**Background**

Science teachers, museum shops and desk owners want a small Stirling engine that shows heat turning into motion with nothing more than a cup of hot water. The engine stands loose on the customer's own cup, is started by a finger, and runs while the water cools. People watch it from close by, so its working should be plain to see.

**Goals**

- Run for at least 15 minutes on one filling of 0.2 litres of hot water.
- Turn at 60 to 350 rpm, so that the eye can follow it.
- Let onlookers see the inner moving parts at work.
- Start from a light push of up to 0.3 N at the flywheel's edge, without tipping off the cup.
- Need no oil or other upkeep.

**Constraints**

- The cup is 90 mm across outside, with a mouth of 84 mm and a rounded rim. The engine covers the mouth with at least 3 mm to spare all round, and is not fixed to the cup.
- It is no more than 105 mm across and stands no more than 150 mm above the cup's rim.
- It weighs no more than 250 g without the cup.
- The heated side reaches 75 °C and is wetted by steam. The rest stands in room air at about 20 °C.
- Volume is 1,000 a year.
- The maker is a small precision metal workshop. Moulding and casting tools do not pay at this number, and assembly is by hand.

The designer's answer:

**What a cup of hot water can give**

The hot side is at 75 °C at most and the room at 20 °C, so the air inside swings by perhaps 10 °C. That gives milliwatts. Friction, leaks and stray heat therefore decide the design, not strength. I take 0.03 bar as the pressure load.

**1. Shift the air with one part and take the work with another**

A loose displacer moves air between a hot and a cold plate, and a small piston in its own cylinder takes the work. The alternative is a piston in the same bore as the displacer. In a 74 mm bore it would need a stroke of only 0.13 mm to sweep the same 0.57 cm³, with a sealed edge nearly eight times as long.

**2. Size the piston to the pressure**

- The chamber is 74 mm in bore and 16.3 mm high. The displacer is 70 x 7 mm and moves 6.5 mm, shifting 25 of the 43 cm³ of air.
- Pressure swing: 25/43 x 10/310 = 1.9%, or about 0.02 bar.
- A 9.5 mm piston with an 8 mm stroke sweeps 0.57 cm³, 1.3% of the air. A 16 mm piston would sweep 3.7%, more than the heat can drive.
- Ideal work per turn: π/4 x 2,000 Pa x 0.57 cm³ = 0.9 mJ.

An O-ring on the piston loses at once: 0.1 N of drag over the 16 mm of a turn takes 1.6 mJ. I buy a graphite piston and a precision glass cylinder as a matched set with 0.015 mm of play. It runs dry and can be seen working.

**3. Keep the plates apart thermally**

Both plates are 92 mm aluminium discs, 2.66 mm thick and black anodised. They overlap the cup's mouth by 4 mm all round. They weigh about 47 and 46 g; in brass the pair alone would weigh nearly 300 g.

Seven brass pillars hold the chamber together. If they joined both plates they would carry 115 W/mK x 27 mm² / 16.3 mm = 0.19 W/°C, while the cold plate gives the room only about 0.07. It would settle near 60 °C and leave the engine only about 15 °C to work with. So each pillar hangs from the cold plate and ends 0.6 mm above the hot one, and an M2 nylon screw bridges the gap.

The wall is 80 mm acrylic tube, 3 mm thick: clear, and about 0.01 W/°C. A rebate at each end sets the squeeze of a 1.5 mm O-ring at 20%. These two rings are soft EPDM, because nitrile's plasticiser would craze acrylic.

**4. Guide the displacer without a tight seal**

The displacer is closed-cell foam of about 0.8 g. It hangs on a ground 1.97 mm stem in a 2 mm brass gland 13.7 mm long. At 0.02 bar, 0.03 mm of play round a centred stem leaks under 1% of the piston's sweep in half a turn at 120 rpm; 0.1 mm would leak about 23%.

The foam is a push fit, not glued, so its height can be set from outside once the chamber is shut. It clears each plate by 1.4 mm, or 1.2 mm with the rod's play.

**5. One column, with a crank on each side**

Two posts with the wheel between them would put the bearings in separate pieces, and any misalignment would become drag. One 15 mm aluminium column takes both flanged ball bearings in a single cross bore, 13 mm over their outer faces. They are supplied dry.

The wheel and piston crank sit in front and the displacer crank behind, a quarter turn ahead. The axle is 67.5 mm above the cold plate, so the wheel's lowest point stays 4.75 mm higher than the top of the glass.

**6. Put the flywheel's mass in its rim**

A brass rim of 25 g at about 39 mm radius stores 3 mJ at 120 rpm, over three times the work of a turn. In aluminium it would store 1 mJ, too near that work. An aluminium disc with five 2 mm spokes carries it. A hole and a milled step in the disc's back balance the 9 g mm that hang on the crankpins.

**7. Wire rods that hook on**

Both rods are the same 0.7 mm stainless wire, 47 mm from eye centre to hook, with an eye on a nylon bush and a bent hook below. The hook enters its hole with the rod leaning 40° and cannot leave once the eye is on its bush.

**Making**

- Plates: laser cut from sheet, drilled, countersunk, tapped, anodised. Countersinks must leave a land.
- Spoke disc: laser cut, then milled for its fits and balancing step. Inside corners are round.
- Pillars, gland, cylinder base, piston post, column, hub, crank and bushes: turned from bar, with cross holes and off-centre holes drilled after. Threads need reliefs or deeper drilling.
- Wall and rim: turned from tube.
- Stem and axle: sawn, drilled or milled, hardened, then ground.
- Displacer: stamped from foam sheet, so a plain disc with one hole.
- Rods: bent on a wire former, hook included.
- Bought: piston and glass, bearings, screws, O-rings.

**Assembly**

1. Fit gland and cylinder base to the cold plate with O-rings and thread locker; bond in the glass. Screw on the column with its O-ring.
2. Drop in the pillars. Push the stem part way into the foam and slide it up through the gland.
3. Add the wall with its O-rings dry, then the hot plate, and tighten the seven screws crosswise.
4. Seat the bearings. Press the rim on the disc and the axle in the hub, using a jig for the crank angle; screw disc to hub.
5. Pass the axle through and lock the rear crank against a 0.15 mm feeler gauge.
6. With the foam flat on the hot plate, press the stem in by steps until the rod, tried on the crank, gives equal gaps above and below.
7. Screw the displacer's rod and its bush to the crank. Screw the post into the piston, hook it on its rod, lower it into the glass and screw that rod's bush to the hub. Tighten both crankpin screws to only 0.02 N m, with thread locker.

**Check against the brief**

| Target | Verdict |
|---|---|
| 15 minutes on one filling | To be tested |
| 60 to 350 rpm | To be tested |
| Inner parts visible | Met: clear wall, glass cylinder |
| Start from a 0.3 N push without tipping | Starting to be tested. Tipping met: 0.3 N x 130 mm = 39 N mm, against about 1.9 N x 36 mm = 68 N mm forwards, the worst way |
| No oil or upkeep | No oil: met, all running parts are dry. Wear to be tested |
| Mouth covered by 3 mm | Missed: 4 mm when centred, but nothing locates the engine on the cup, and a slip of over 1 mm loses the 3 mm. Before release the hot plate needs a ring or lugs underneath that reach loosely into the mouth and let it slip no more than 1 mm any way. Their shape, and a fixing that bears steam and keeps the chamber shut, have still to be worked out; the model doesn't have them yet |
| 105 mm across, 150 mm high | Met: 92 and 130.4 mm |
| 250 g | Met: about 194 g, summed from the parts |
| 75 °C and steam | Open: acrylic is at its lasting limit, with no margin, so before release the wall must change to a clear tube that bears more heat and lasting steam, such as polysulfone; long-term sealing to be tested |
| 1,000 a year, no moulding or casting tools | Met: about 4 a working day, and every made part is cut, turned, milled, bent or stamped |

Weak spots still open:

- The nylon screws carry about 15 N each and will creep, which costs some O-ring squeeze. What is left after long use at 75 °C in steam has to be worked out; if it is too little, the screws must be of a plastic that creeps less, such as PEEK.
- Only friction holds the foam: an estimated 0.4 N of grip against about 0.02 N of load, still to be tested.
- The nylon bushes swell and bind if their screws are overtightened, so the fitter needs a torque driver.
- Pillars, gland and cylinder base are round, with no spanner flats. The pillars need a screwdriver slot in the head, as a collet can't reach round them between the plates; the other two need flats, or a collet to grip them.
- End float depends on the fitter's gauge, and must be measured again once the crank is locked.

design.py (build123d, millimetres) builds the pieces and their assembly, and ends with product, the parts list, where each made piece names the folder of its shop programs. Its other words: bodies: what moves as one, the first standing still; joins: how the copies of a body hold; joints: a tree, each at 0 in the pose drawn; holds_by: the pair that keeps a setting, or hand, or load; loops: pins that close a linkage; order: each copy with the way it comes from, and how far; show: about six seconds of the product at work; gas: the working gas of a hot-air engine; prop: only held or worked on; yearly: how many are made in a year; spec: the ratings, loads, sizes and flows of such a product; tolerances: datums, sizes and fits that matter, by piece.

FILE: design.py
"""Low-temperature Stirling engine (gamma type), standing on a cup of hot water."""
from math import acos, cos, degrees, radians, sin, sqrt

from build123d import *


# Cup
CUP_D, CUP_H, FOOT_D, FOOT_H = 90, 61, 44.5, 3.2
CUP_WALL = 3
CUP_SIDE = [(FOOT_D / 2, FOOT_H), (32.2, 12.5), (39.6, 26), (43.5, 43), (CUP_D / 2, CUP_H - CUP_WALL / 2)]
HANDLE_LINE = [(41, 46.5), (56, 52.5), (66, 48.7), (70, 39), (65, 28), (51, 23.3), (36.5, 28.5)]
HANDLE_T, HANDLE_W, HANDLE_BLEND, HANDLE_TURN = 4.5, 8.5, 1.5, -6

# Screws, seals and bearings
M2, M3, FINE = 2, 3, 0.5  # ISO metric threads; gland and cylinder base have the fine pitch
PITCH = {M2: 0.4, M3: 0.5}
SCREW_L, WHEEL_SCREW_L = 6, 4
CLEAR, SINK = {M2: 2.4, M3: 3.4}, {M2: 4.4, M3: 6.3}  # seats for ISO 7046 heads
SUNK = 0.3  # M2 countersunk heads lie this far below their face
M2_SEAT = SINK[M2] + 2 * SUNK
M2_DRILL, M3_DRILL = 1.6, 2.5
CORD, GROOVE_W, GROOVE_H = 1, 1.3, 0.8  # face O-rings, squeezed 20%
FOOT_RING, GLAND_RING = 11, 6  # their bores
RELIEF_W, RELIEF_H = 0.9, 0.35  # behind the fine threads
BEARING_D, BEARING_W, INNER_RING_D, FLANGE_D, FLANGE_W = 7, 3, 4.3, 8.1, 0.8  # flanged bearing SF683ZZ, a push fit in an H7 bore

# Chamber
PLATE_D, PLATE_T, PLATE_BEVEL, EDGE = 92, 2.66, 0.5, 0.3
WALL_D, WALL_T, CHAMBER_H = 80, 3, 16.3  # stock acrylic tube
REBATE_D, REBATE_H, WALL_CORD = 77, 1.2, 1.5  # O-rings 75 x 1.5, stretched on and squeezed 20%; soft, to spare the nylon screws
PILLARS, PILLAR_R, PILLAR_D, PILLAR_HOLE, PILLAR_GAP = 7, 42, 3, 3.1, 0.6
PILLAR_WAIST, PILLAR_END, PILLAR_HEAD_D, PILLAR_HEAD_H, PILLAR_LAND = 2.2, 3, 4.2, 1.2, 0.3
PILLAR_TAP, PILLAR_DRILL = 3.8, 4.6
PILLAR_L = PLATE_T + CHAMBER_H - PILLAR_GAP

# Displacer
DISPLACER_D, DISPLACER_T, DISPLACER_STROKE = 70, 7, 6.5  # the stroke leaves 1.4 to each plate
GUIDE_D, STEM_PLAY, DISPLACER_HOLE, STEM_SHORT = 2, 0.03, 1.5, 0.5  # the stem runs dry in the gland and is tight in the foam
GRIP_D, GRIP_W, GRIP_AT = 1.6, 1, (2, 4)  # ring grooves that the foam settles into
POINT_D, POINT_L = 1.3, 0.7  # leads the stem into the foam's hole
GLAND_D, GLAND_FOOT = 10, 2
GLAND_H, GLAND_NECK, GLAND_COLLAR, GLAND_FLARE, GLAND_THREAD = 11, 4.5, 1.5, (3.1, 5), 5

# Power cylinder
BASE_D, BASE_FOOT, BASE_H, BASE_TOP, BASE_LIP, BASE_FLARE = 18.5, 2.3, 7, 14.4, 0.6, (7.9, 4.4)
BASE_THREAD, PORT_D, GLASS_SEAT, GLUE_GAP = 10, 7, 2.5, 0.3  # the glass is set in epoxy
GLASS_D, BORE, GLASS_L = 12.7, 9.5, 19
PISTON_L, PISTON_STROKE, PISTON_CROWN = 8, 8, 0.8
PISTON_PLAY = 0.015  # graphite piston and glass come as a matched pair
POST_D, POST_FLANGE_D, POST_FLANGE_H, POST_PIN = 2, 3.5, 0.6, 4
POST_THREAD, POST_ROOT, PISTON_TAP, PISTON_DRILL = 5.1, 1.5, 5.8, 6.4

# Column
COLUMN_D, COLUMN_Y, COLUMN_FOOT, COLUMN_NECK, COLUMN_WAIST, AXLE_H = 15, -13, 18.3, 59.5, 8, 67.5
COLUMN_H, COLUMN_DOME, RECESS_D, BEARING_SPAN = 73.5, 2, 8.5, 13
RECESS_H = (COLUMN_D - BEARING_SPAN) / 2 + FLANGE_W
COLUMN_SCREWS, COLUMN_TAP, COLUMN_DRILL = 7, 5, 6.5

# Flywheel and cranks; angles run anticlockwise from +x, seen from the front
RIM_D, RIM_BORE, RIM_W, RIM_CROWN = 82.5, 73, 4, 1
RIM_SEAT, RIM_LIP, RIM_TIGHT = 77, 1, 0.09
SPOKES, SPOKE_W, SPOKE_FILLET, DISC_BOSS, DISC_T = 5, 2, 3, 21.5, 2.28
SPOKE_LINE = [(9, 99), (23, 77), (37.5, 58)]  # radius, angle
HUB_D, HUB_FACE, HUB_T, HUB_LAND, HUB_ROUND = 20.5, 15.5, 4, 0.6, 5.5
SPIGOT_D, SPIGOT_PLAY, SHOULDER_D, WHEEL_GAP = 5, 0.06, 4.2, 0.5
CRANK_ANGLE, PHASE = 155, 90  # turning clockwise, the displacer leads by a quarter turn
THROW, REAR_THROW, REAR_ANGLE = PISTON_STROKE / 2, DISPLACER_STROKE / 2, CRANK_ANGLE - PHASE
BALANCE_D, BALANCE_R, BALANCE_ANGLE = 5, 6.6, 115  # a hole behind the hub, on the crankpins' side
TRIM_W, TRIM_H, TRIM_ARC = 6.35, 1, 48  # a step behind the rim; hole and step balance the 9 g mm that hang on the crankpins
WHEEL_SCREW_R, WHEEL_SCREW_ANGLES = 6.6, [BALANCE_ANGLE + a for a in (-65, 65, 180)]  # fit one way only
HUB_TAP, HUB_DRILL = 2.65, 3.25
AXLE_D, AXLE_IN, AXLE_SHORT, FLAT_H, FLAT_L, END_FLOAT = 3, 6.4, 0.3, 0.5, 4.5, 0.15
AXLE_TIGHT, JOURNAL_PLAY, AXLE_PLAY = 0.015, 0.01, 0.02  # in the hub (H7/s6), the bearings and the crank
LEAD_D, LEAD_L = 2.4, 1  # the axle's tapered nose, which seats on the floor of the hub's bore
HUB_REAM, HUB_PILOT_D, MOUTH_D, MOUTH_L = 5.8, 2.8, 3.1, 1.5  # the mouth is clear of the axle, so the thin shoulder is not stretched
CRANK_D, CRANK_T = 11.6, 5

# Connecting rods
WIRE, ROD_L, EYE_R, EYE_ANGLE, BEND_R = 0.7, 47, 2, 325, 1.1
HOOK_OFFSET, HOOK_FLAT, HOOK_TIP, HOOK_ANGLE = 2, 1.2, 1, 40
HOOK_SWING = 2  # the rod is hooked on by swinging it about a point this far below the hole
HOOK_HOLE, HOOK_LAND, HOOK_END = 0.85, 0.6, 1.5  # countersunk from both sides, so the hook passes when the rod is tilted
BUSH_D, BUSH_SHOULDER, JOURNAL_D, JOURNAL_L, BUSH_BORE = 4.5, 1.5, 3.1, 1, 2.1
NECK_ANGLE = degrees(acos(BEND_R / (BEND_R + EYE_R)))
NECK_DROP = (BEND_R + EYE_R) * sin(radians(NECK_ANGLE))
BUSH_L, EYE_AT = BUSH_SHOULDER + JOURNAL_L, BUSH_SHOULDER + JOURNAL_L / 2


def polar(r, angle):
    return r * cos(radians(angle)), r * sin(radians(angle))


# Places, worked out
FLOOR_Z = CUP_H + PLATE_T
CEILING_Z = FLOOR_Z + CHAMBER_H
DECK_Z = CEILING_Z + PLATE_T
AXLE_Z = DECK_Z + AXLE_H
DISC_Y = COLUMN_Y - COLUMN_D / 2 - WHEEL_GAP
HUB_Y = DISC_Y - DISC_T
HUB_BACK = COLUMN_Y - BEARING_SPAN / 2 - HUB_Y
CYLINDER_Y = HUB_Y - HUB_T - EYE_AT - HOOK_OFFSET
CRANK_Y = HOOK_OFFSET - EYE_AT
CRANK_BACK = CRANK_Y - (COLUMN_Y + BEARING_SPAN / 2) - END_FLOAT
AXLE_L = CRANK_Y - AXLE_SHORT - (HUB_Y + HUB_BACK) + AXLE_IN
CRANK_SEAT, HUB_SEAT = CRANK_BACK - AXLE_SHORT, AXLE_L - AXLE_IN + MOUTH_L
FRONT_PIN, REAR_PIN = polar(THROW, CRANK_ANGLE), polar(REAR_THROW, REAR_ANGLE)
FRONT_HOOK_Z, REAR_HOOK_Z = (AXLE_Z + z - sqrt(ROD_L**2 - x**2) for x, z in (FRONT_PIN, REAR_PIN))
STEM_L = AXLE_Z - ROD_L + HOOK_END - (FLOOR_Z + (CHAMBER_H - DISPLACER_T) / 2 + STEM_SHORT)
PILLAR_AT = [polar(PILLAR_R, 90 + k * 360 / PILLARS) for k in range(PILLARS)]
COLUMN_SCREW_AT = [(0, COLUMN_Y + side * COLUMN_SCREWS / 2) for side in (-1, 1)]
WHEEL_SCREW_AT = [polar(WHEEL_SCREW_R, a) for a in WHEEL_SCREW_ANGLES]
ON_FLOOR = (Align.CENTER, Align.CENTER, Align.MIN)


def tapped_hole(d, drill, tap_depth, drill_depth, point=118):
    """The room of a blind tapped hole that runs along +z from the origin."""
    tip = drill / 2 * cos(radians(point / 2)) / sin(radians(point / 2))
    with BuildPart(mode=Mode.PRIVATE) as hole:
        with BuildSketch(Plane.XZ):
            Polygon((0, 0), (d / 2, 0), (d / 2, tap_depth), (drill / 2, tap_depth), (drill / 2, drill_depth), (0, drill_depth + tip), align=None)
        revolve()
    return hole.part


def groove_radius(ring):
    return (ring + CORD) / 2 + 0.1


def ring_groove(ring):
    """The room of a face groove for an O-ring of that bore, up from z = 0."""
    with BuildPart(mode=Mode.PRIVATE) as groove:
        with BuildSketch(Plane.XZ), Locations((groove_radius(ring), GROOVE_H / 2)):
            Rectangle(GROOVE_W, GROOVE_H)
        revolve()
    return groove.part


def hook_hole():
    """The room of a cross hole along y, with a 90 degree countersink on each side of its land."""
    r, land = HOOK_HOLE / 2, HOOK_LAND / 2
    with BuildPart(mode=Mode.PRIVATE) as hole:
        with BuildSketch():
            Polygon((0, -land - 1), (r + 1, -land - 1), (r, -land), (r, land), (r + 1, land + 1), (0, land + 1), align=None)
        revolve(axis=Axis.Y)
    return hole.part


def spigot_outline(thread, bore):
    """A fine-threaded spigot as long as the cold plate is thick, from its bore round to the shoulder."""
    r, root = thread / 2, thread / 2 - RELIEF_H
    return [(bore / 2, -PLATE_T), (root, -PLATE_T), (r, RELIEF_H - PLATE_T), (r, -RELIEF_W), (root, -RELIEF_W), (root, 0)]


def make_hot_plate():
    with BuildPart() as plate:
        Cylinder(PLATE_D / 2, PLATE_T, align=ON_FLOOR)
        chamfer(plate.edges().filter_by(GeomType.CIRCLE), PLATE_BEVEL)
        with Locations(*[Pos(at) * Rot(180, 0, 0) for at in PILLAR_AT]):
            CounterSinkHole(CLEAR[M2] / 2, M2_SEAT / 2, counter_sink_angle=90)
    return plate.part


def make_cold_plate():
    with BuildPart() as plate:
        Cylinder(PLATE_D / 2, PLATE_T, align=ON_FLOOR)
        chamfer(plate.edges().filter_by(GeomType.CIRCLE), PLATE_BEVEL)
        with Locations(*PILLAR_AT):
            Hole(PILLAR_HOLE / 2)
        Hole(GLAND_THREAD / 2)
        with Locations((0, CYLINDER_Y)):
            Hole(BASE_THREAD / 2)
        with Locations(*[Pos(at) * Rot(180, 0, 0) for at in COLUMN_SCREW_AT]):
            CounterSinkHole(CLEAR[M3] / 2, SINK[M3] / 2, counter_sink_angle=90)
    return plate.part


def make_wall():
    with BuildPart() as wall:
        with BuildSketch():
            Circle(REBATE_D / 2)
        extrude(amount=CHAMBER_H)
        with BuildSketch(Plane.XY.offset(REBATE_H)):
            Circle(WALL_D / 2)
        extrude(amount=CHAMBER_H - 2 * REBATE_H)
        Hole(WALL_D / 2 - WALL_T)
    return wall.part


def make_pillar():
    """Hangs by its head and ends short of the hot plate, so that no metal joins the plates."""
    r, head, top = PILLAR_D / 2, PILLAR_HEAD_D / 2, PILLAR_L - PLATE_T - PILLAR_END
    with BuildPart() as pillar:
        with BuildSketch(Plane.XZ):
            with BuildLine():
                Polyline((0, PILLAR_L + PILLAR_HEAD_H), (0, 0), (r, 0), (r, PILLAR_END))
                ThreePointArc((r, PILLAR_END), (PILLAR_WAIST / 2, (PILLAR_END + top) / 2), (r, top))
                Polyline((r, top), (r, PILLAR_L), (head, PILLAR_L), (head, PILLAR_L + PILLAR_LAND))
                TangentArc((0, PILLAR_L + PILLAR_HEAD_H), (head, PILLAR_L + PILLAR_LAND), tangent=(1, 0))
            make_face()
        revolve()
        add(tapped_hole(M2, M2_DRILL, PILLAR_TAP, PILLAR_DRILL), mode=Mode.SUBTRACT)
    return pillar.part


def make_displacer():
    """A tight push fit on the stem, so that its height can be set from outside once the chamber is shut."""
    with BuildPart() as displacer:
        Cylinder(DISPLACER_D / 2, DISPLACER_T, align=ON_FLOOR)
        Hole(DISPLACER_HOLE / 2)
    return displacer.part


def make_stem():
    r = (GUIDE_D - STEM_PLAY) / 2
    with BuildPart() as stem:
        with BuildSketch(Plane.XZ):
            Polygon((0, 0), (POINT_D / 2, 0), (r, POINT_L), (r, STEM_L), (0, STEM_L), align=None)
        revolve()
        with BuildSketch(Plane.XZ), Locations(*[(GRIP_D / 2, z) for z in GRIP_AT]):
            Rectangle(GUIDE_D, GRIP_W, align=(Align.MIN, Align.MIN))
        revolve(mode=Mode.SUBTRACT)
        with Locations((0, 0, STEM_L - HOOK_END)):
            add(hook_hole(), mode=Mode.SUBTRACT)
    return stem.part


def make_gland():
    r, neck = GLAND_D / 2, (GLAND_NECK / 2, GLAND_H - GLAND_COLLAR)
    spigot = spigot_outline(GLAND_THREAD, GUIDE_D)
    with BuildPart() as gland:
        with BuildSketch(Plane.XZ):
            with BuildLine():
                Polyline(*spigot, (r, 0), (r, GLAND_FOOT))
                ThreePointArc((r, GLAND_FOOT), GLAND_FLARE, neck)
                Polyline(neck, (neck[0], GLAND_H - EDGE), (neck[0] - EDGE, GLAND_H), (GUIDE_D / 2, GLAND_H), spigot[0])
            make_face()
        revolve()
        add(ring_groove(GLAND_RING), mode=Mode.SUBTRACT)
    return gland.part


def make_cylinder_base():
    r, lip, seat = BASE_D / 2, (BASE_TOP / 2, BASE_H - BASE_LIP), (GLASS_D + GLUE_GAP) / 2
    spigot = spigot_outline(BASE_THREAD, PORT_D)
    with BuildPart() as base:
        with BuildSketch(Plane.XZ):
            with BuildLine():
                Polyline(*spigot, (r, 0), (r, BASE_FOOT))
                ThreePointArc((r, BASE_FOOT), BASE_FLARE, lip)
                Polyline(lip, (lip[0], BASE_H), (seat, BASE_H), (seat, GLASS_SEAT), (PORT_D / 2, GLASS_SEAT), spigot[0])
            make_face()
        revolve()
        add(ring_groove(FOOT_RING), mode=Mode.SUBTRACT)
    return base.part


def make_piston():
    with BuildPart() as piston:
        Cylinder((BORE - PISTON_PLAY) / 2, PISTON_L, align=ON_FLOOR)
        fillet(piston.edges().sort_by(Axis.Z)[-1], PISTON_CROWN)
        chamfer(piston.edges().sort_by(Axis.Z)[0], EDGE)
        with Locations(Pos(0, 0, PISTON_L) * Rot(180, 0, 0)):
            add(tapped_hole(M2, M2_DRILL, PISTON_TAP, PISTON_DRILL), mode=Mode.SUBTRACT)
    return piston.part


def make_post():
    r, root, flange, top = M2 / 2, POST_ROOT / 2, POST_FLANGE_D / 2, POST_PIN + HOOK_END
    with BuildPart() as post:
        with BuildSketch(Plane.XZ):
            Polygon((0, -POST_THREAD), (root, -POST_THREAD), (r, r - root - POST_THREAD), (r, -RELIEF_W), (root, -RELIEF_W), (root, 0), (flange, 0),
                    (flange, POST_FLANGE_H), (POST_D / 2, POST_FLANGE_H), (POST_D / 2, top - EDGE), (POST_D / 2 - EDGE, top), (0, top), align=None)
        revolve()
        with Locations((0, 0, POST_PIN)):
            add(hook_hole(), mode=Mode.SUBTRACT)
    return post.part


def make_column():
    r = COLUMN_D / 2
    with BuildPart() as column:
        with BuildSketch(Plane.XZ):
            with BuildLine():
                Polyline((0, COLUMN_H + COLUMN_DOME), (0, 0), (r, 0), (r, COLUMN_FOOT))
                ThreePointArc((r, COLUMN_FOOT), (COLUMN_WAIST / 2, (COLUMN_FOOT + COLUMN_NECK) / 2), (r, COLUMN_NECK))
                Line((r, COLUMN_NECK), (r, COLUMN_H))
                TangentArc((0, COLUMN_H + COLUMN_DOME), (r, COLUMN_H), tangent=(1, 0))
            make_face()
        revolve()
        with Locations(*[Pos(0, side * r, AXLE_H) * Rot(-90 * side, 0, 0) for side in (-1, 1)]):
            CounterBoreHole(BEARING_D / 2, RECESS_D / 2, RECESS_H)
        with Locations(*[(x, y - COLUMN_Y) for x, y in COLUMN_SCREW_AT]):
            add(tapped_hole(M3, M3_DRILL, COLUMN_TAP, COLUMN_DRILL), mode=Mode.SUBTRACT)
        add(ring_groove(FOOT_RING), mode=Mode.SUBTRACT)
    return column.part


def make_rim():
    """z = 0 is the shoulder that the spoke disc is pressed against; +z is the front."""
    back, edge = RIM_LIP - RIM_W, RIM_D / 2 - RIM_CROWN
    with BuildPart() as rim:
        with BuildSketch(Plane.XZ):
            with BuildLine():
                Polyline((edge, RIM_LIP), (RIM_BORE / 2, RIM_LIP), (RIM_BORE / 2, 0), (RIM_SEAT / 2, 0), (RIM_SEAT / 2, back + EDGE), (RIM_SEAT / 2 + EDGE, back), (edge, back))
                ThreePointArc((edge, back), (RIM_D / 2, RIM_LIP - RIM_W / 2), (edge, RIM_LIP))
            make_face()
        revolve()
    return rim.part


def spoke_windows():
    with BuildSketch(mode=Mode.PRIVATE) as spoke:
        with BuildLine():
            line = ThreePointArc(*[polar(*p) for p in SPOKE_LINE])
        SlotArc(line, SPOKE_W)
    with BuildSketch(mode=Mode.PRIVATE) as windows:
        Circle(RIM_BORE / 2)
        Circle(DISC_BOSS / 2, mode=Mode.SUBTRACT)
        with PolarLocations(0, SPOKES):
            add(spoke.sketch, mode=Mode.SUBTRACT)
        fillet([v for v in windows.vertices() if abs(v.Y) > 1e-6], SPOKE_FILLET)
    return windows.sketch


def make_spoke_disc():
    with BuildPart() as disc:
        with BuildSketch():
            Circle((RIM_SEAT + RIM_TIGHT) / 2)
            add(spoke_windows(), mode=Mode.SUBTRACT)
        extrude(amount=DISC_T)
        Hole(SPIGOT_D / 2)
        with Locations(polar(BALANCE_R, BALANCE_ANGLE)):
            Hole(BALANCE_D / 2)
        with BuildSketch():
            with BuildLine():
                trim = CenterArc((0, 0), RIM_SEAT / 2, BALANCE_ANGLE - TRIM_ARC / 2, TRIM_ARC)
            SlotArc(trim, TRIM_W)
        extrude(amount=TRIM_H, mode=Mode.SUBTRACT)
        with Locations(*[Pos(at) * Rot(180, 0, 0) for at in WHEEL_SCREW_AT]):
            CounterSinkHole(CLEAR[M2] / 2, M2_SEAT / 2, counter_sink_angle=90)
    return disc.part


def make_hub():
    """z = 0 is the flange that the spoke disc lies on; +z is the front."""
    spigot, shoulder, r = (SPIGOT_D - SPIGOT_PLAY) / 2, SHOULDER_D / 2, HUB_D / 2
    with BuildPart() as hub:
        with BuildSketch(Plane.XZ):
            with BuildLine():
                Polyline((HUB_FACE / 2, HUB_T), (0, HUB_T), (0, -HUB_BACK), (shoulder, -HUB_BACK), (shoulder, -DISC_T), (spigot, -DISC_T), (spigot, 0), (r, 0), (r, HUB_LAND))
                RadiusArc((HUB_FACE / 2, HUB_T), (r, HUB_LAND), HUB_ROUND)
            make_face()
        revolve()
        with Locations(Pos(0, 0, -HUB_BACK) * Rot(180, 0, 0)):
            CounterBoreHole(HUB_PILOT_D / 2, AXLE_D / 2, HUB_REAM, AXLE_IN)
            Hole(MOUTH_D / 2, MOUTH_L)
        with Locations(FRONT_PIN):
            Hole(M2 / 2)
        with Locations(*WHEEL_SCREW_AT):
            add(tapped_hole(M2, M2_DRILL, HUB_TAP, HUB_DRILL, 180), mode=Mode.SUBTRACT)
    return hub.part


def make_axle():
    """z = 0 is the rear end, whose flat faces -x and takes the crank's screw; the front end is pressed home in the hub, in a jig that sets the phase."""
    with BuildPart() as axle:
        with BuildSketch(Plane.XZ):
            crank, journal, seat = ((AXLE_D + fit) / 2 for fit in (-AXLE_PLAY, -JOURNAL_PLAY, AXLE_TIGHT))
            Polygon((0, 0), (crank - EDGE, 0), (crank, EDGE), (crank, CRANK_SEAT), (journal, CRANK_SEAT), (journal, HUB_SEAT),
                    (seat, HUB_SEAT), (seat, AXLE_L - LEAD_L), (LEAD_D / 2, AXLE_L), (0, AXLE_L), align=None)
        revolve()
        with Locations((FLAT_H - AXLE_D / 2, 0, 0)):
            Box(AXLE_D, AXLE_D, FLAT_L, align=(Align.MAX, Align.CENTER, Align.MIN), mode=Mode.SUBTRACT)
    return axle.part


def make_crank():
    """z = 0 is the rear face; the crankpin lies on +x and the locking screw opposite it."""
    with BuildPart() as crank:
        Cylinder(CRANK_D / 2, CRANK_T, align=ON_FLOOR)
        chamfer(crank.edges().filter_by(GeomType.CIRCLE), EDGE)
        Cylinder(SHOULDER_D / 2, CRANK_BACK, align=ON_FLOOR)
        Hole(AXLE_D / 2)
        with Locations((REAR_THROW, 0)):
            Hole(M2 / 2)
        with Locations(Pos(-CRANK_D / 2, 0, CRANK_T / 2) * Rot(0, -90, 0)):
            Hole(M2 / 2, CRANK_D / 2)
    return crank.part


def make_bush():
    with BuildPart() as bush:
        Cylinder(BUSH_D / 2, BUSH_SHOULDER, align=ON_FLOOR)
        Cylinder(JOURNAL_D / 2, BUSH_L, align=ON_FLOOR)
        Hole(BUSH_BORE / 2)
    return bush.part

def make_rod():
    """The eye lies about the origin in the xz plane; the hook is a Z-bend toward -y, whose tip keeps it in its hole while the rod is upright."""
    knee, low = HOOK_FLAT + BEND_R, BEND_R - ROD_L
    y, z = polar(BEND_R, 90 + HOOK_ANGLE)
    eye = [polar(EYE_R, -NECK_ANGLE + k * EYE_ANGLE / 2) for k in range(3)]
    with BuildPart() as rod:
        with BuildLine() as path:
            ThreePointArc(*[(u, 0, v) for u, v in reversed(eye)])
            TangentArc((0, 0, -NECK_DROP), (eye[0][0], 0, eye[0][1]), tangent=(0, 0, 1))
            Line((0, 0, -NECK_DROP), (0, 0, low))
            TangentArc((0, 0, low), (0, -BEND_R, -ROD_L), tangent=(0, 0, -1))
            Line((0, -BEND_R, -ROD_L), (0, -knee, -ROD_L))
            end = TangentArc((0, -knee, -ROD_L), (0, y - knee, z - BEND_R - ROD_L), tangent=(0, -1, 0))
            Line(end @ 1, end @ 1 + (end % 1) * HOOK_TIP)
        with BuildSketch(Plane(path.wire() @ 0, z_dir=path.wire() % 0)):
            Circle(WIRE / 2)
        sweep(path=path.wire())
    return rod.part


def make_cup():
    r, w = CUP_D / 2, CUP_WALL
    inside = [(r - w, CUP_H - w / 2), *[(x - w, z + w / 4) for x, z in CUP_SIDE[-2:1:-1]], (CUP_SIDE[1][0] - w, CUP_SIDE[1][1] + w / 2), (0, FOOT_H + w / 2)]
    with BuildPart() as cup:
        with BuildSketch(Plane.XZ):
            with BuildLine():
                Spline(*CUP_SIDE)
                ThreePointArc(CUP_SIDE[-1], (r - w / 2, CUP_H), inside[0])
                Polyline(inside[0], (0, inside[0][1]), (0, FOOT_H / 2), (FOOT_D / 2 - w, FOOT_H / 2), (FOOT_D / 2 - w, 0), (FOOT_D / 2 - 1, 0))
                TangentArc((FOOT_D / 2 - 1, 0), (FOOT_D / 2, 1), tangent=(1, 0))
                Line((FOOT_D / 2, 1), CUP_SIDE[0])
            make_face()
        revolve()
        with BuildLine(Plane.XZ):
            ear = Spline(*HANDLE_LINE)
        with BuildSketch(Plane(ear @ 0, x_dir=(0, 1, 0), z_dir=ear % 0)):
            Ellipse(HANDLE_W / 2, HANDLE_T / 2)
        sweep(path=ear)
        fillet(cup.edges(Select.NEW), HANDLE_BLEND)
        with BuildSketch(Plane.XZ):
            with BuildLine():
                Spline(*inside, tangents=[(0, -1), (-1, 0)])
                Polyline(inside[-1], (0, inside[0][1]), inside[0])
            make_face()
        revolve(mode=Mode.SUBTRACT)
    return cup.part


def make_tube(outside, bore, length):
    with BuildPart() as tube:
        Cylinder(outside / 2, length, align=ON_FLOOR)
        Hole(bore / 2)
    return tube.part


def make_outer_ring():
    """z = 0 is the flanged face."""
    with BuildPart() as ring:
        Cylinder(BEARING_D / 2, BEARING_W, align=ON_FLOOR)
        Cylinder(FLANGE_D / 2, FLANGE_W, align=ON_FLOOR)
        Hole(INNER_RING_D / 2 + 0.2)
    return ring.part


def make_o_ring(bore, cord):
    with BuildPart() as ring:
        Torus((bore + cord) / 2, cord / 2)
    return ring.part


def make_screw(d, length, countersunk=False):
    """ISO 7045 pan head or ISO 7046 countersunk head, with a cross recess."""
    r, tip = d / 2, 0.12 * d
    head = [(SINK[d] / 2 - 0.3, 0), (SINK[d] / 2 - 0.3, -0.3), (r, r - SINK[d] / 2)] if countersunk else [(0.6 * d, 0.8 * d), (0.87 * d, 0.62 * d), (d, 0.35 * d), (d, 0), (r, 0)]
    top = head[0][1]
    with BuildPart() as screw:
        with BuildSketch(Plane.XZ):
            Polygon((0, top), *head, (r, tip - length), (r - tip, -length), (0, -length), align=None)
        revolve()
        for plane in (Plane.XZ, Plane.YZ):
            with BuildSketch(plane):
                Polygon((-0.55 * d, top), (-0.15 * d, top - r), (0.15 * d, top - r), (0.55 * d, top), align=None)
            extrude(amount=0.11 * d, both=True, mode=Mode.SUBTRACT)
    return screw.part


def on_axle(y, angle=0):
    """A frame on the axle: its z points to the front, and its x is turned by angle."""
    return Pos(0, y, AXLE_Z) * Rot(90, 0, 0) * Rot(0, 0, angle)


def rod_place(pin, y):
    return Pos(pin[0], y, AXLE_Z + pin[1]) * Rot(0, 90 - degrees(acos(pin[0] / ROD_L)), 0)


if __name__ == "__main__":
    flip = Rot(180, 0, 0)
    pillar, rod, bush = make_pillar(), make_rod(), make_bush()
    wall_ring, foot_ring = make_o_ring(REBATE_D, WALL_CORD), make_o_ring(FOOT_RING, CORD)
    inner_ring, outer_ring = make_tube(INNER_RING_D, AXLE_D, BEARING_W), make_outer_ring()
    pillar_screw, column_screw = make_screw(M2, SCREW_L, countersunk=True), make_screw(M3, SCREW_L, countersunk=True)
    wheel_screw, pin_screw = make_screw(M2, WHEEL_SCREW_L, countersunk=True), make_screw(M2, SCREW_L)
    bearings = [on_axle(COLUMN_Y - BEARING_SPAN / 2) * flip, on_axle(COLUMN_Y + BEARING_SPAN / 2)]
    crank = on_axle(CRANK_Y, REAR_ANGLE)
    pins = [on_axle(HUB_Y - HUB_T) * Pos(FRONT_PIN), crank * Pos(REAR_THROW, 0) * flip]
    stem_z = REAR_HOOK_Z + HOOK_END - STEM_L
    assembly = Compound(children=[
        Rot(0, 0, HANDLE_TURN) * make_cup(),  # Cup-1
        Pos(0, 0, CUP_H) * make_hot_plate(),  # Hot plate-1
        Pos(0, 0, CEILING_Z) * make_cold_plate(),  # Cold plate-1
        Pos(0, 0, FLOOR_Z) * make_wall(),  # Wall-1
        *[Pos(0, 0, z) * wall_ring for z in (FLOOR_Z + REBATE_H / 2, CEILING_Z - REBATE_H / 2)],  # Wall O-ring
        *[Pos(x, y, FLOOR_Z + PILLAR_GAP) * pillar for x, y in PILLAR_AT],  # Pillar
        *[Pos(x, y, CUP_H + SUNK) * flip * pillar_screw for x, y in PILLAR_AT],  # Pillar screw
        Pos(0, 0, DECK_Z) * make_gland(),  # Gland-1
        Pos(0, 0, DECK_Z + GROOVE_H / 2) * make_o_ring(GLAND_RING, CORD),  # Gland O-ring-1
        Pos(0, CYLINDER_Y, DECK_Z) * make_cylinder_base(),  # Cylinder base-1
        Pos(0, CYLINDER_Y, DECK_Z + GLASS_SEAT) * make_tube(GLASS_D, BORE, GLASS_L),  # Glass cylinder-1
        Pos(0, COLUMN_Y, DECK_Z) * make_column(),  # Column-1
        *[Pos(0, y, DECK_Z + GROOVE_H / 2) * foot_ring for y in (CYLINDER_Y, COLUMN_Y)],  # Foot O-ring
        *[Pos(x, y, CEILING_Z) * flip * column_screw for x, y in COLUMN_SCREW_AT],  # Column screw
        *[place * outer_ring for place in bearings],  # Bearing outer ring
        *[place * inner_ring for place in bearings],  # Bearing inner ring
        on_axle(HUB_Y) * make_hub(),  # Hub-1
        crank * Pos(0, 0, AXLE_SHORT) * make_axle(),  # Axle-1
        on_axle(DISC_Y) * make_spoke_disc(),  # Spoke disc-1
        on_axle(HUB_Y) * make_rim(),  # Rim-1
        *[on_axle(DISC_Y - SUNK) * Pos(at) * flip * wheel_screw for at in WHEEL_SCREW_AT],  # Wheel screw
        crank * make_crank(),  # Crank-1
        crank * Pos(FLAT_H - AXLE_D / 2 - SCREW_L, 0, CRANK_T / 2) * Rot(0, -90, 0) * pin_screw,  # Crank screw-1
        *[place * bush for place in pins],  # Bush
        *[place * Pos(0, 0, BUSH_L) * pin_screw for place in pins],  # Crankpin screw
        rod_place(FRONT_PIN, CYLINDER_Y + HOOK_OFFSET) * rod,  # Rod-1
        rod_place(REAR_PIN, HOOK_OFFSET) * rod,  # Rod-2
        Pos(0, CYLINDER_Y, FRONT_HOOK_Z - POST_PIN - PISTON_L) * make_piston(),  # Piston-1
        Pos(0, CYLINDER_Y, FRONT_HOOK_Z - POST_PIN) * make_post(),  # Piston post-1
        Pos(0, 0, stem_z) * make_stem(),  # Stem-1
        Pos(0, 0, stem_z - STEM_SHORT) * make_displacer(),  # Displacer-1
    ])


def copies(name, count):
    return [f"{name}-{k + 1}" for k in range(count)]


def thread(male, d, pitch, start, end):
    return {"male": male, "d": d, "pitch": pitch, "from": start, "to": end}


def made(folder, material, finish, **more):
    return {"folder": folder, "material": material, "finish": finish, **more}


def countersunk_screw(d, length, material, finish):
    return {"bought": f"ISO7046 M{d}x{length} countersunk screw", "material": material, "finish": finish,
            "threads": [thread(True, d, PITCH[d], [0, 0, (d - SINK[d]) / 2], [0, 0, -length])]}


def put(names, way, travel):
    return {"put": [names] if isinstance(names, str) else names, "from": way, "travel": travel}


def hook_on(name, y, z):
    """The rod's tip goes into the hole at (y, z) with the rod leaning to the rear; then the rod is swung upright."""
    return {**put(name, REAR, 10), "turn": {"at": [0, y, z - HOOK_SWING], "axis": [-1, 0, 0], "angle": HOOK_ANGLE}}


ALU, BRASS, STAINLESS, HARD_STAINLESS = "aluminium 6061-T6", "brass C360", "stainless steel 304", "stainless steel 420"
UP, DOWN, FRONT, REAR = [0, 0, 1], [0, 0, -1], [0, -1, 0], [0, 1, 0]
MID_HOOK_Z = AXLE_Z - ROD_L
BEARING = {"bought": f"flanged stainless ball bearing SF683ZZ {AXLE_D}x{BEARING_D}x{BEARING_W}, shielded, supplied dry", "material": "stainless steel 440C", "finish": "stainless steel"}

product = {
    "name": "Low-temperature Stirling engine on a cup",
    "yearly": 1000,
    "pieces": {
        "Hot plate": made("hot_plate", ALU, "black anodised"),
        "Cold plate": made("cold_plate", ALU, "black anodised", threads=[
            thread(False, d, FINE, [0, y, 0], [0, y, PLATE_T]) for d, y in ((GLAND_THREAD, 0), (BASE_THREAD, CYLINDER_Y))]),
        "Wall": made("wall", "acrylic", "clear"),
        "Pillar": made("pillar", BRASS, "brass"),
        "Displacer": made("displacer", "foam", "#6fa8c4 plastic"),  # closed-cell foam of about 30 kg/m3 that bears 90 C
        "Stem": made("stem", HARD_STAINLESS, "stainless steel"),
        "Gland": made("gland", BRASS, "brass", threads=[thread(True, GLAND_THREAD, FINE, [0, 0, -PLATE_T], [0, 0, -RELIEF_W])]),
        "Cylinder base": made("cylinder_base", BRASS, "brass", threads=[thread(True, BASE_THREAD, FINE, [0, 0, -PLATE_T], [0, 0, -RELIEF_W])]),
        "Piston post": made("piston_post", BRASS, "brass", threads=[thread(True, M2, PITCH[M2], [0, 0, -POST_THREAD], [0, 0, -RELIEF_W])]),
        "Column": made("column", ALU, "aluminium"),
        "Hub": made("hub", ALU, "aluminium"),
        "Axle": made("axle", HARD_STAINLESS, "stainless steel"),
        "Spoke disc": made("spoke_disc", ALU, "aluminium"),
        "Rim": made("rim", BRASS, "brass"),
        "Crank": made("crank", ALU, "aluminium"),
        "Bush": made("bush", "PA6", "#6b5e4e plastic"),
        "Rod": made("rod", STAINLESS, "stainless steel"),
        "Cup": {"bought": "glazed porcelain cup 0.2 l", "material": "porcelain", "finish": "#b3141f paint", "grams": 130, "prop": True},
        # Piston and glass are sold as one matched set, as for air dashpots; both grow alike with heat, and they run dry
        "Glass cylinder": {"bought": f"precision-bore borosilicate glass cylinder {GLASS_D} x {BORE} x {GLASS_L} of a matched piston and cylinder set",
                           "material": "glass", "finish": "clear", "grams": 2.2},
        "Piston": {"bought": f"ground graphite piston {BORE} x {PISTON_L} of a matched piston and cylinder set", "material": "graphite", "grams": 1,
                   "finish": "#4a4a4a plastic",
                   "threads": [thread(False, M2, PITCH[M2], [0, 0, PISTON_L], [0, 0, PISTON_L - PISTON_TAP])]},
        # These two press on the acrylic, which nitrile's ester plasticiser would craze; they are fitted dry
        "Wall O-ring": {"bought": "O-ring 75x1.5 EPDM 50 Shore A, peroxide-cured", "material": "rubber EPDM", "finish": "black rubber"},
        "Foot O-ring": {"bought": f"ORING {FOOT_RING}x{CORD}", "material": "rubber NBR"},
        "Gland O-ring": {"bought": f"ORING {GLAND_RING}x{CORD}", "material": "rubber NBR"},
        "Bearing outer ring": {**BEARING, "grams": 0.35},
        "Bearing inner ring": {**BEARING, "grams": 0.15},
        "Pillar screw": countersunk_screw(M2, SCREW_L, "PA6", "white plastic"),  # plastic, so that no heat passes from plate to plate
        "Column screw": countersunk_screw(M3, SCREW_L, STAINLESS, "stainless steel"),
        "Wheel screw": countersunk_screw(M2, WHEEL_SCREW_L, STAINLESS, "stainless steel"),
        "Crank screw": {"bought": f"ISO7045 M{M2}x{SCREW_L}", "material": STAINLESS, "finish": "stainless steel"},  # its head stands clear of the crank, so that its tip clamps the flat
        "Crankpin screw": {"bought": f"ISO7045 M{M2}x{SCREW_L}", "material": STAINLESS, "finish": "stainless steel"},
    },
    "bodies": {
        "frame": ["Cold plate-1"],
        # The inner rings are a slip fit, and the axle carries them round by friction
        "flywheel": ["Hub-1", "Axle-1", "Spoke disc-1", "Rim-1", "Crank-1", "Crank screw-1", *copies("Wheel screw", 3),
                     *copies("Bearing inner ring", 2), *copies("Bush", 2), *copies("Crankpin screw", 2)],
        "piston rod": ["Rod-1"],
        "displacer rod": ["Rod-2"],
        "piston": ["Piston-1", "Piston post-1"],
        "displacer": ["Stem-1", "Displacer-1"],
    },
    "joins": [
        ["Hot plate-1", "Cup-1", "rests"],
        ["Glass cylinder-1", "Cylinder base-1", "glue"],
        ["Axle-1", "Hub-1", "press"],
        ["Spoke disc-1", "Rim-1", "press"],
        ["Stem-1", "Displacer-1", "press"],
        # Thread locker on all that turns or shakes, and on the two brass pieces that are screwed home by hand
        ["Gland-1", "Cold plate-1", "glue"],
        ["Cylinder base-1", "Cold plate-1", "glue"],
        ["Crankpin screw-1", "Hub-1", "glue"],
        ["Crankpin screw-2", "Crank-1", "glue"],
        ["Crank screw-1", "Crank-1", "glue"],
        ["Piston post-1", "Piston-1", "glue"],
        *[[screw, "Hub-1", "glue"] for screw in copies("Wheel screw", 3)],
    ],
    # Only their press fits hold the rim (H8 bore) and the axle (H7/s6)
    "tolerances": {
        "Spoke disc": {"features": [{"at": [0, -(RIM_SEAT + RIM_TIGHT) / 2, DISC_T / 2], "size": "js8"}]},
        "Axle": {"features": [{"at": [(AXLE_D + AXLE_TIGHT) / 2, 0, (HUB_SEAT + AXLE_L) / 2], "size": [-0.001, 0.005]}]},
    },
    "joints": [
        {"name": "crank", "type": "hinge", "on": "frame", "moves": "flywheel", "at": [0, COLUMN_Y, AXLE_Z], "axis": REAR, "holds_by": "load"},
        {"name": "front eye", "type": "hinge", "on": "flywheel", "moves": "piston rod", "at": [FRONT_PIN[0], CYLINDER_Y + HOOK_OFFSET, AXLE_Z + FRONT_PIN[1]], "axis": REAR},
        {"name": "rear eye", "type": "hinge", "on": "flywheel", "moves": "displacer rod", "at": [REAR_PIN[0], HOOK_OFFSET, AXLE_Z + REAR_PIN[1]], "axis": REAR},
        {"name": "piston", "type": "slide", "on": "frame", "moves": "piston", "at": [0, CYLINDER_Y, FRONT_HOOK_Z - POST_PIN], "axis": UP,
         "range": [MID_HOOK_Z - FRONT_HOOK_Z + end for end in (-THROW, THROW)]},
        {"name": "displacer", "type": "slide", "on": "frame", "moves": "displacer", "at": [0, 0, DECK_Z + GLAND_H / 2], "axis": UP,
         "range": [MID_HOOK_Z - REAR_HOOK_Z + end for end in (-REAR_THROW, REAR_THROW)]},
    ],
    "loops": [
        {"between": ["piston rod", "piston"], "at": [0, CYLINDER_Y, FRONT_HOOK_Z], "axis": REAR},
        {"between": ["displacer rod", "displacer"], "at": [0, 0, REAR_HOOK_Z], "axis": REAR},
    ],
    "order": [
        {"put": ["Cup-1"]},
        {"group": "engine", "steps": [
            {"put": ["Cold plate-1"]},
            put(["Gland O-ring-1", *copies("Foot O-ring", 2)], UP, 10),
            put(["Gland-1", "Cylinder base-1"], UP, 10),
            put("Glass cylinder-1", UP, 15),
            put("Column-1", UP, 30),
            put(copies("Column screw", 2), DOWN, 15),
            put(copies("Pillar", PILLARS), UP, 25),
            {"group": "displacer", "steps": [{"put": ["Displacer-1"]}, put("Stem-1", UP, 15)]},  # only part of the way in, until the crank is on
            put("@displacer", DOWN, 45),
            {"group": "wall", "steps": [{"put": ["Wall-1"]}, put("Wall O-ring-1", DOWN, 10), put("Wall O-ring-2", UP, 10)]},
            put("@wall", DOWN, 25),
            put("Hot plate-1", DOWN, 15),
            put(copies("Pillar screw", PILLARS), DOWN, 15),
            put(["Bearing outer ring-1", "Bearing inner ring-1"], FRONT, 10),
            put(["Bearing outer ring-2", "Bearing inner ring-2"], REAR, 10),
            {"group": "wheel", "steps": [{"put": ["Rim-1"]}, put("Spoke disc-1", REAR, 10)]},
            {"group": "flywheel", "steps": [{"put": ["Hub-1"]}, put("Axle-1", REAR, 10), put("@wheel", REAR, 30), put(copies("Wheel screw", 3), REAR, 10)]},
            put("@flywheel", FRONT, 30),
            put("Crank-1", REAR, 12),  # against a feeler gauge, for the end float
            put("Crank screw-1", [-cos(radians(REAR_ANGLE)), 0, -sin(radians(REAR_ANGLE))], 10),
            put("Bush-2", REAR, 10),
            # With the foam flat on the hot plate, which squares it, the stem is pressed in by steps until the rod gives equal gaps above and below
            hook_on("Rod-2", 0, REAR_HOOK_Z),
            put("Crankpin screw-2", REAR, 10),  # both crankpin screws only snug, 0.02 N m, or the nylon swells; the thread locker holds them
            {"group": "piston", "steps": [{"put": ["Piston-1"]}, put("Piston post-1", UP, 10), hook_on("Rod-1", CYLINDER_Y, FRONT_HOOK_Z), put("Bush-1", REAR, 10)]},
            put("@piston", UP, 20),
            put("Crankpin screw-1", FRONT, 10),
        ]},
        put("@engine", UP, 20),
    ],
    "gas": {"crank": "crank", "turns": 1, "seed": [0, CYLINDER_Y, DECK_Z], "hot_from": [0, 0, FLOOR_Z + CHAMBER_H / 2], "hot_way": DOWN,
            "box": [[-WALL_D / 2, -WALL_D / 2, CUP_H], [WALL_D / 2, WALL_D / 2, DECK_Z + GLASS_SEAT + GLASS_L]]},
    "show": [{"move": {"crank": 360}, "seconds": 1.5, "steady": True}, {"move": {"crank": 2520}, "seconds": 4.5, "steady": True}],
    "spec": {"size": [PLATE_D, PLATE_D, 130], "hot": {"Hot plate-1": 75}, "loads": [{"in": "Wall-1", "bar": 0.03}]},
}
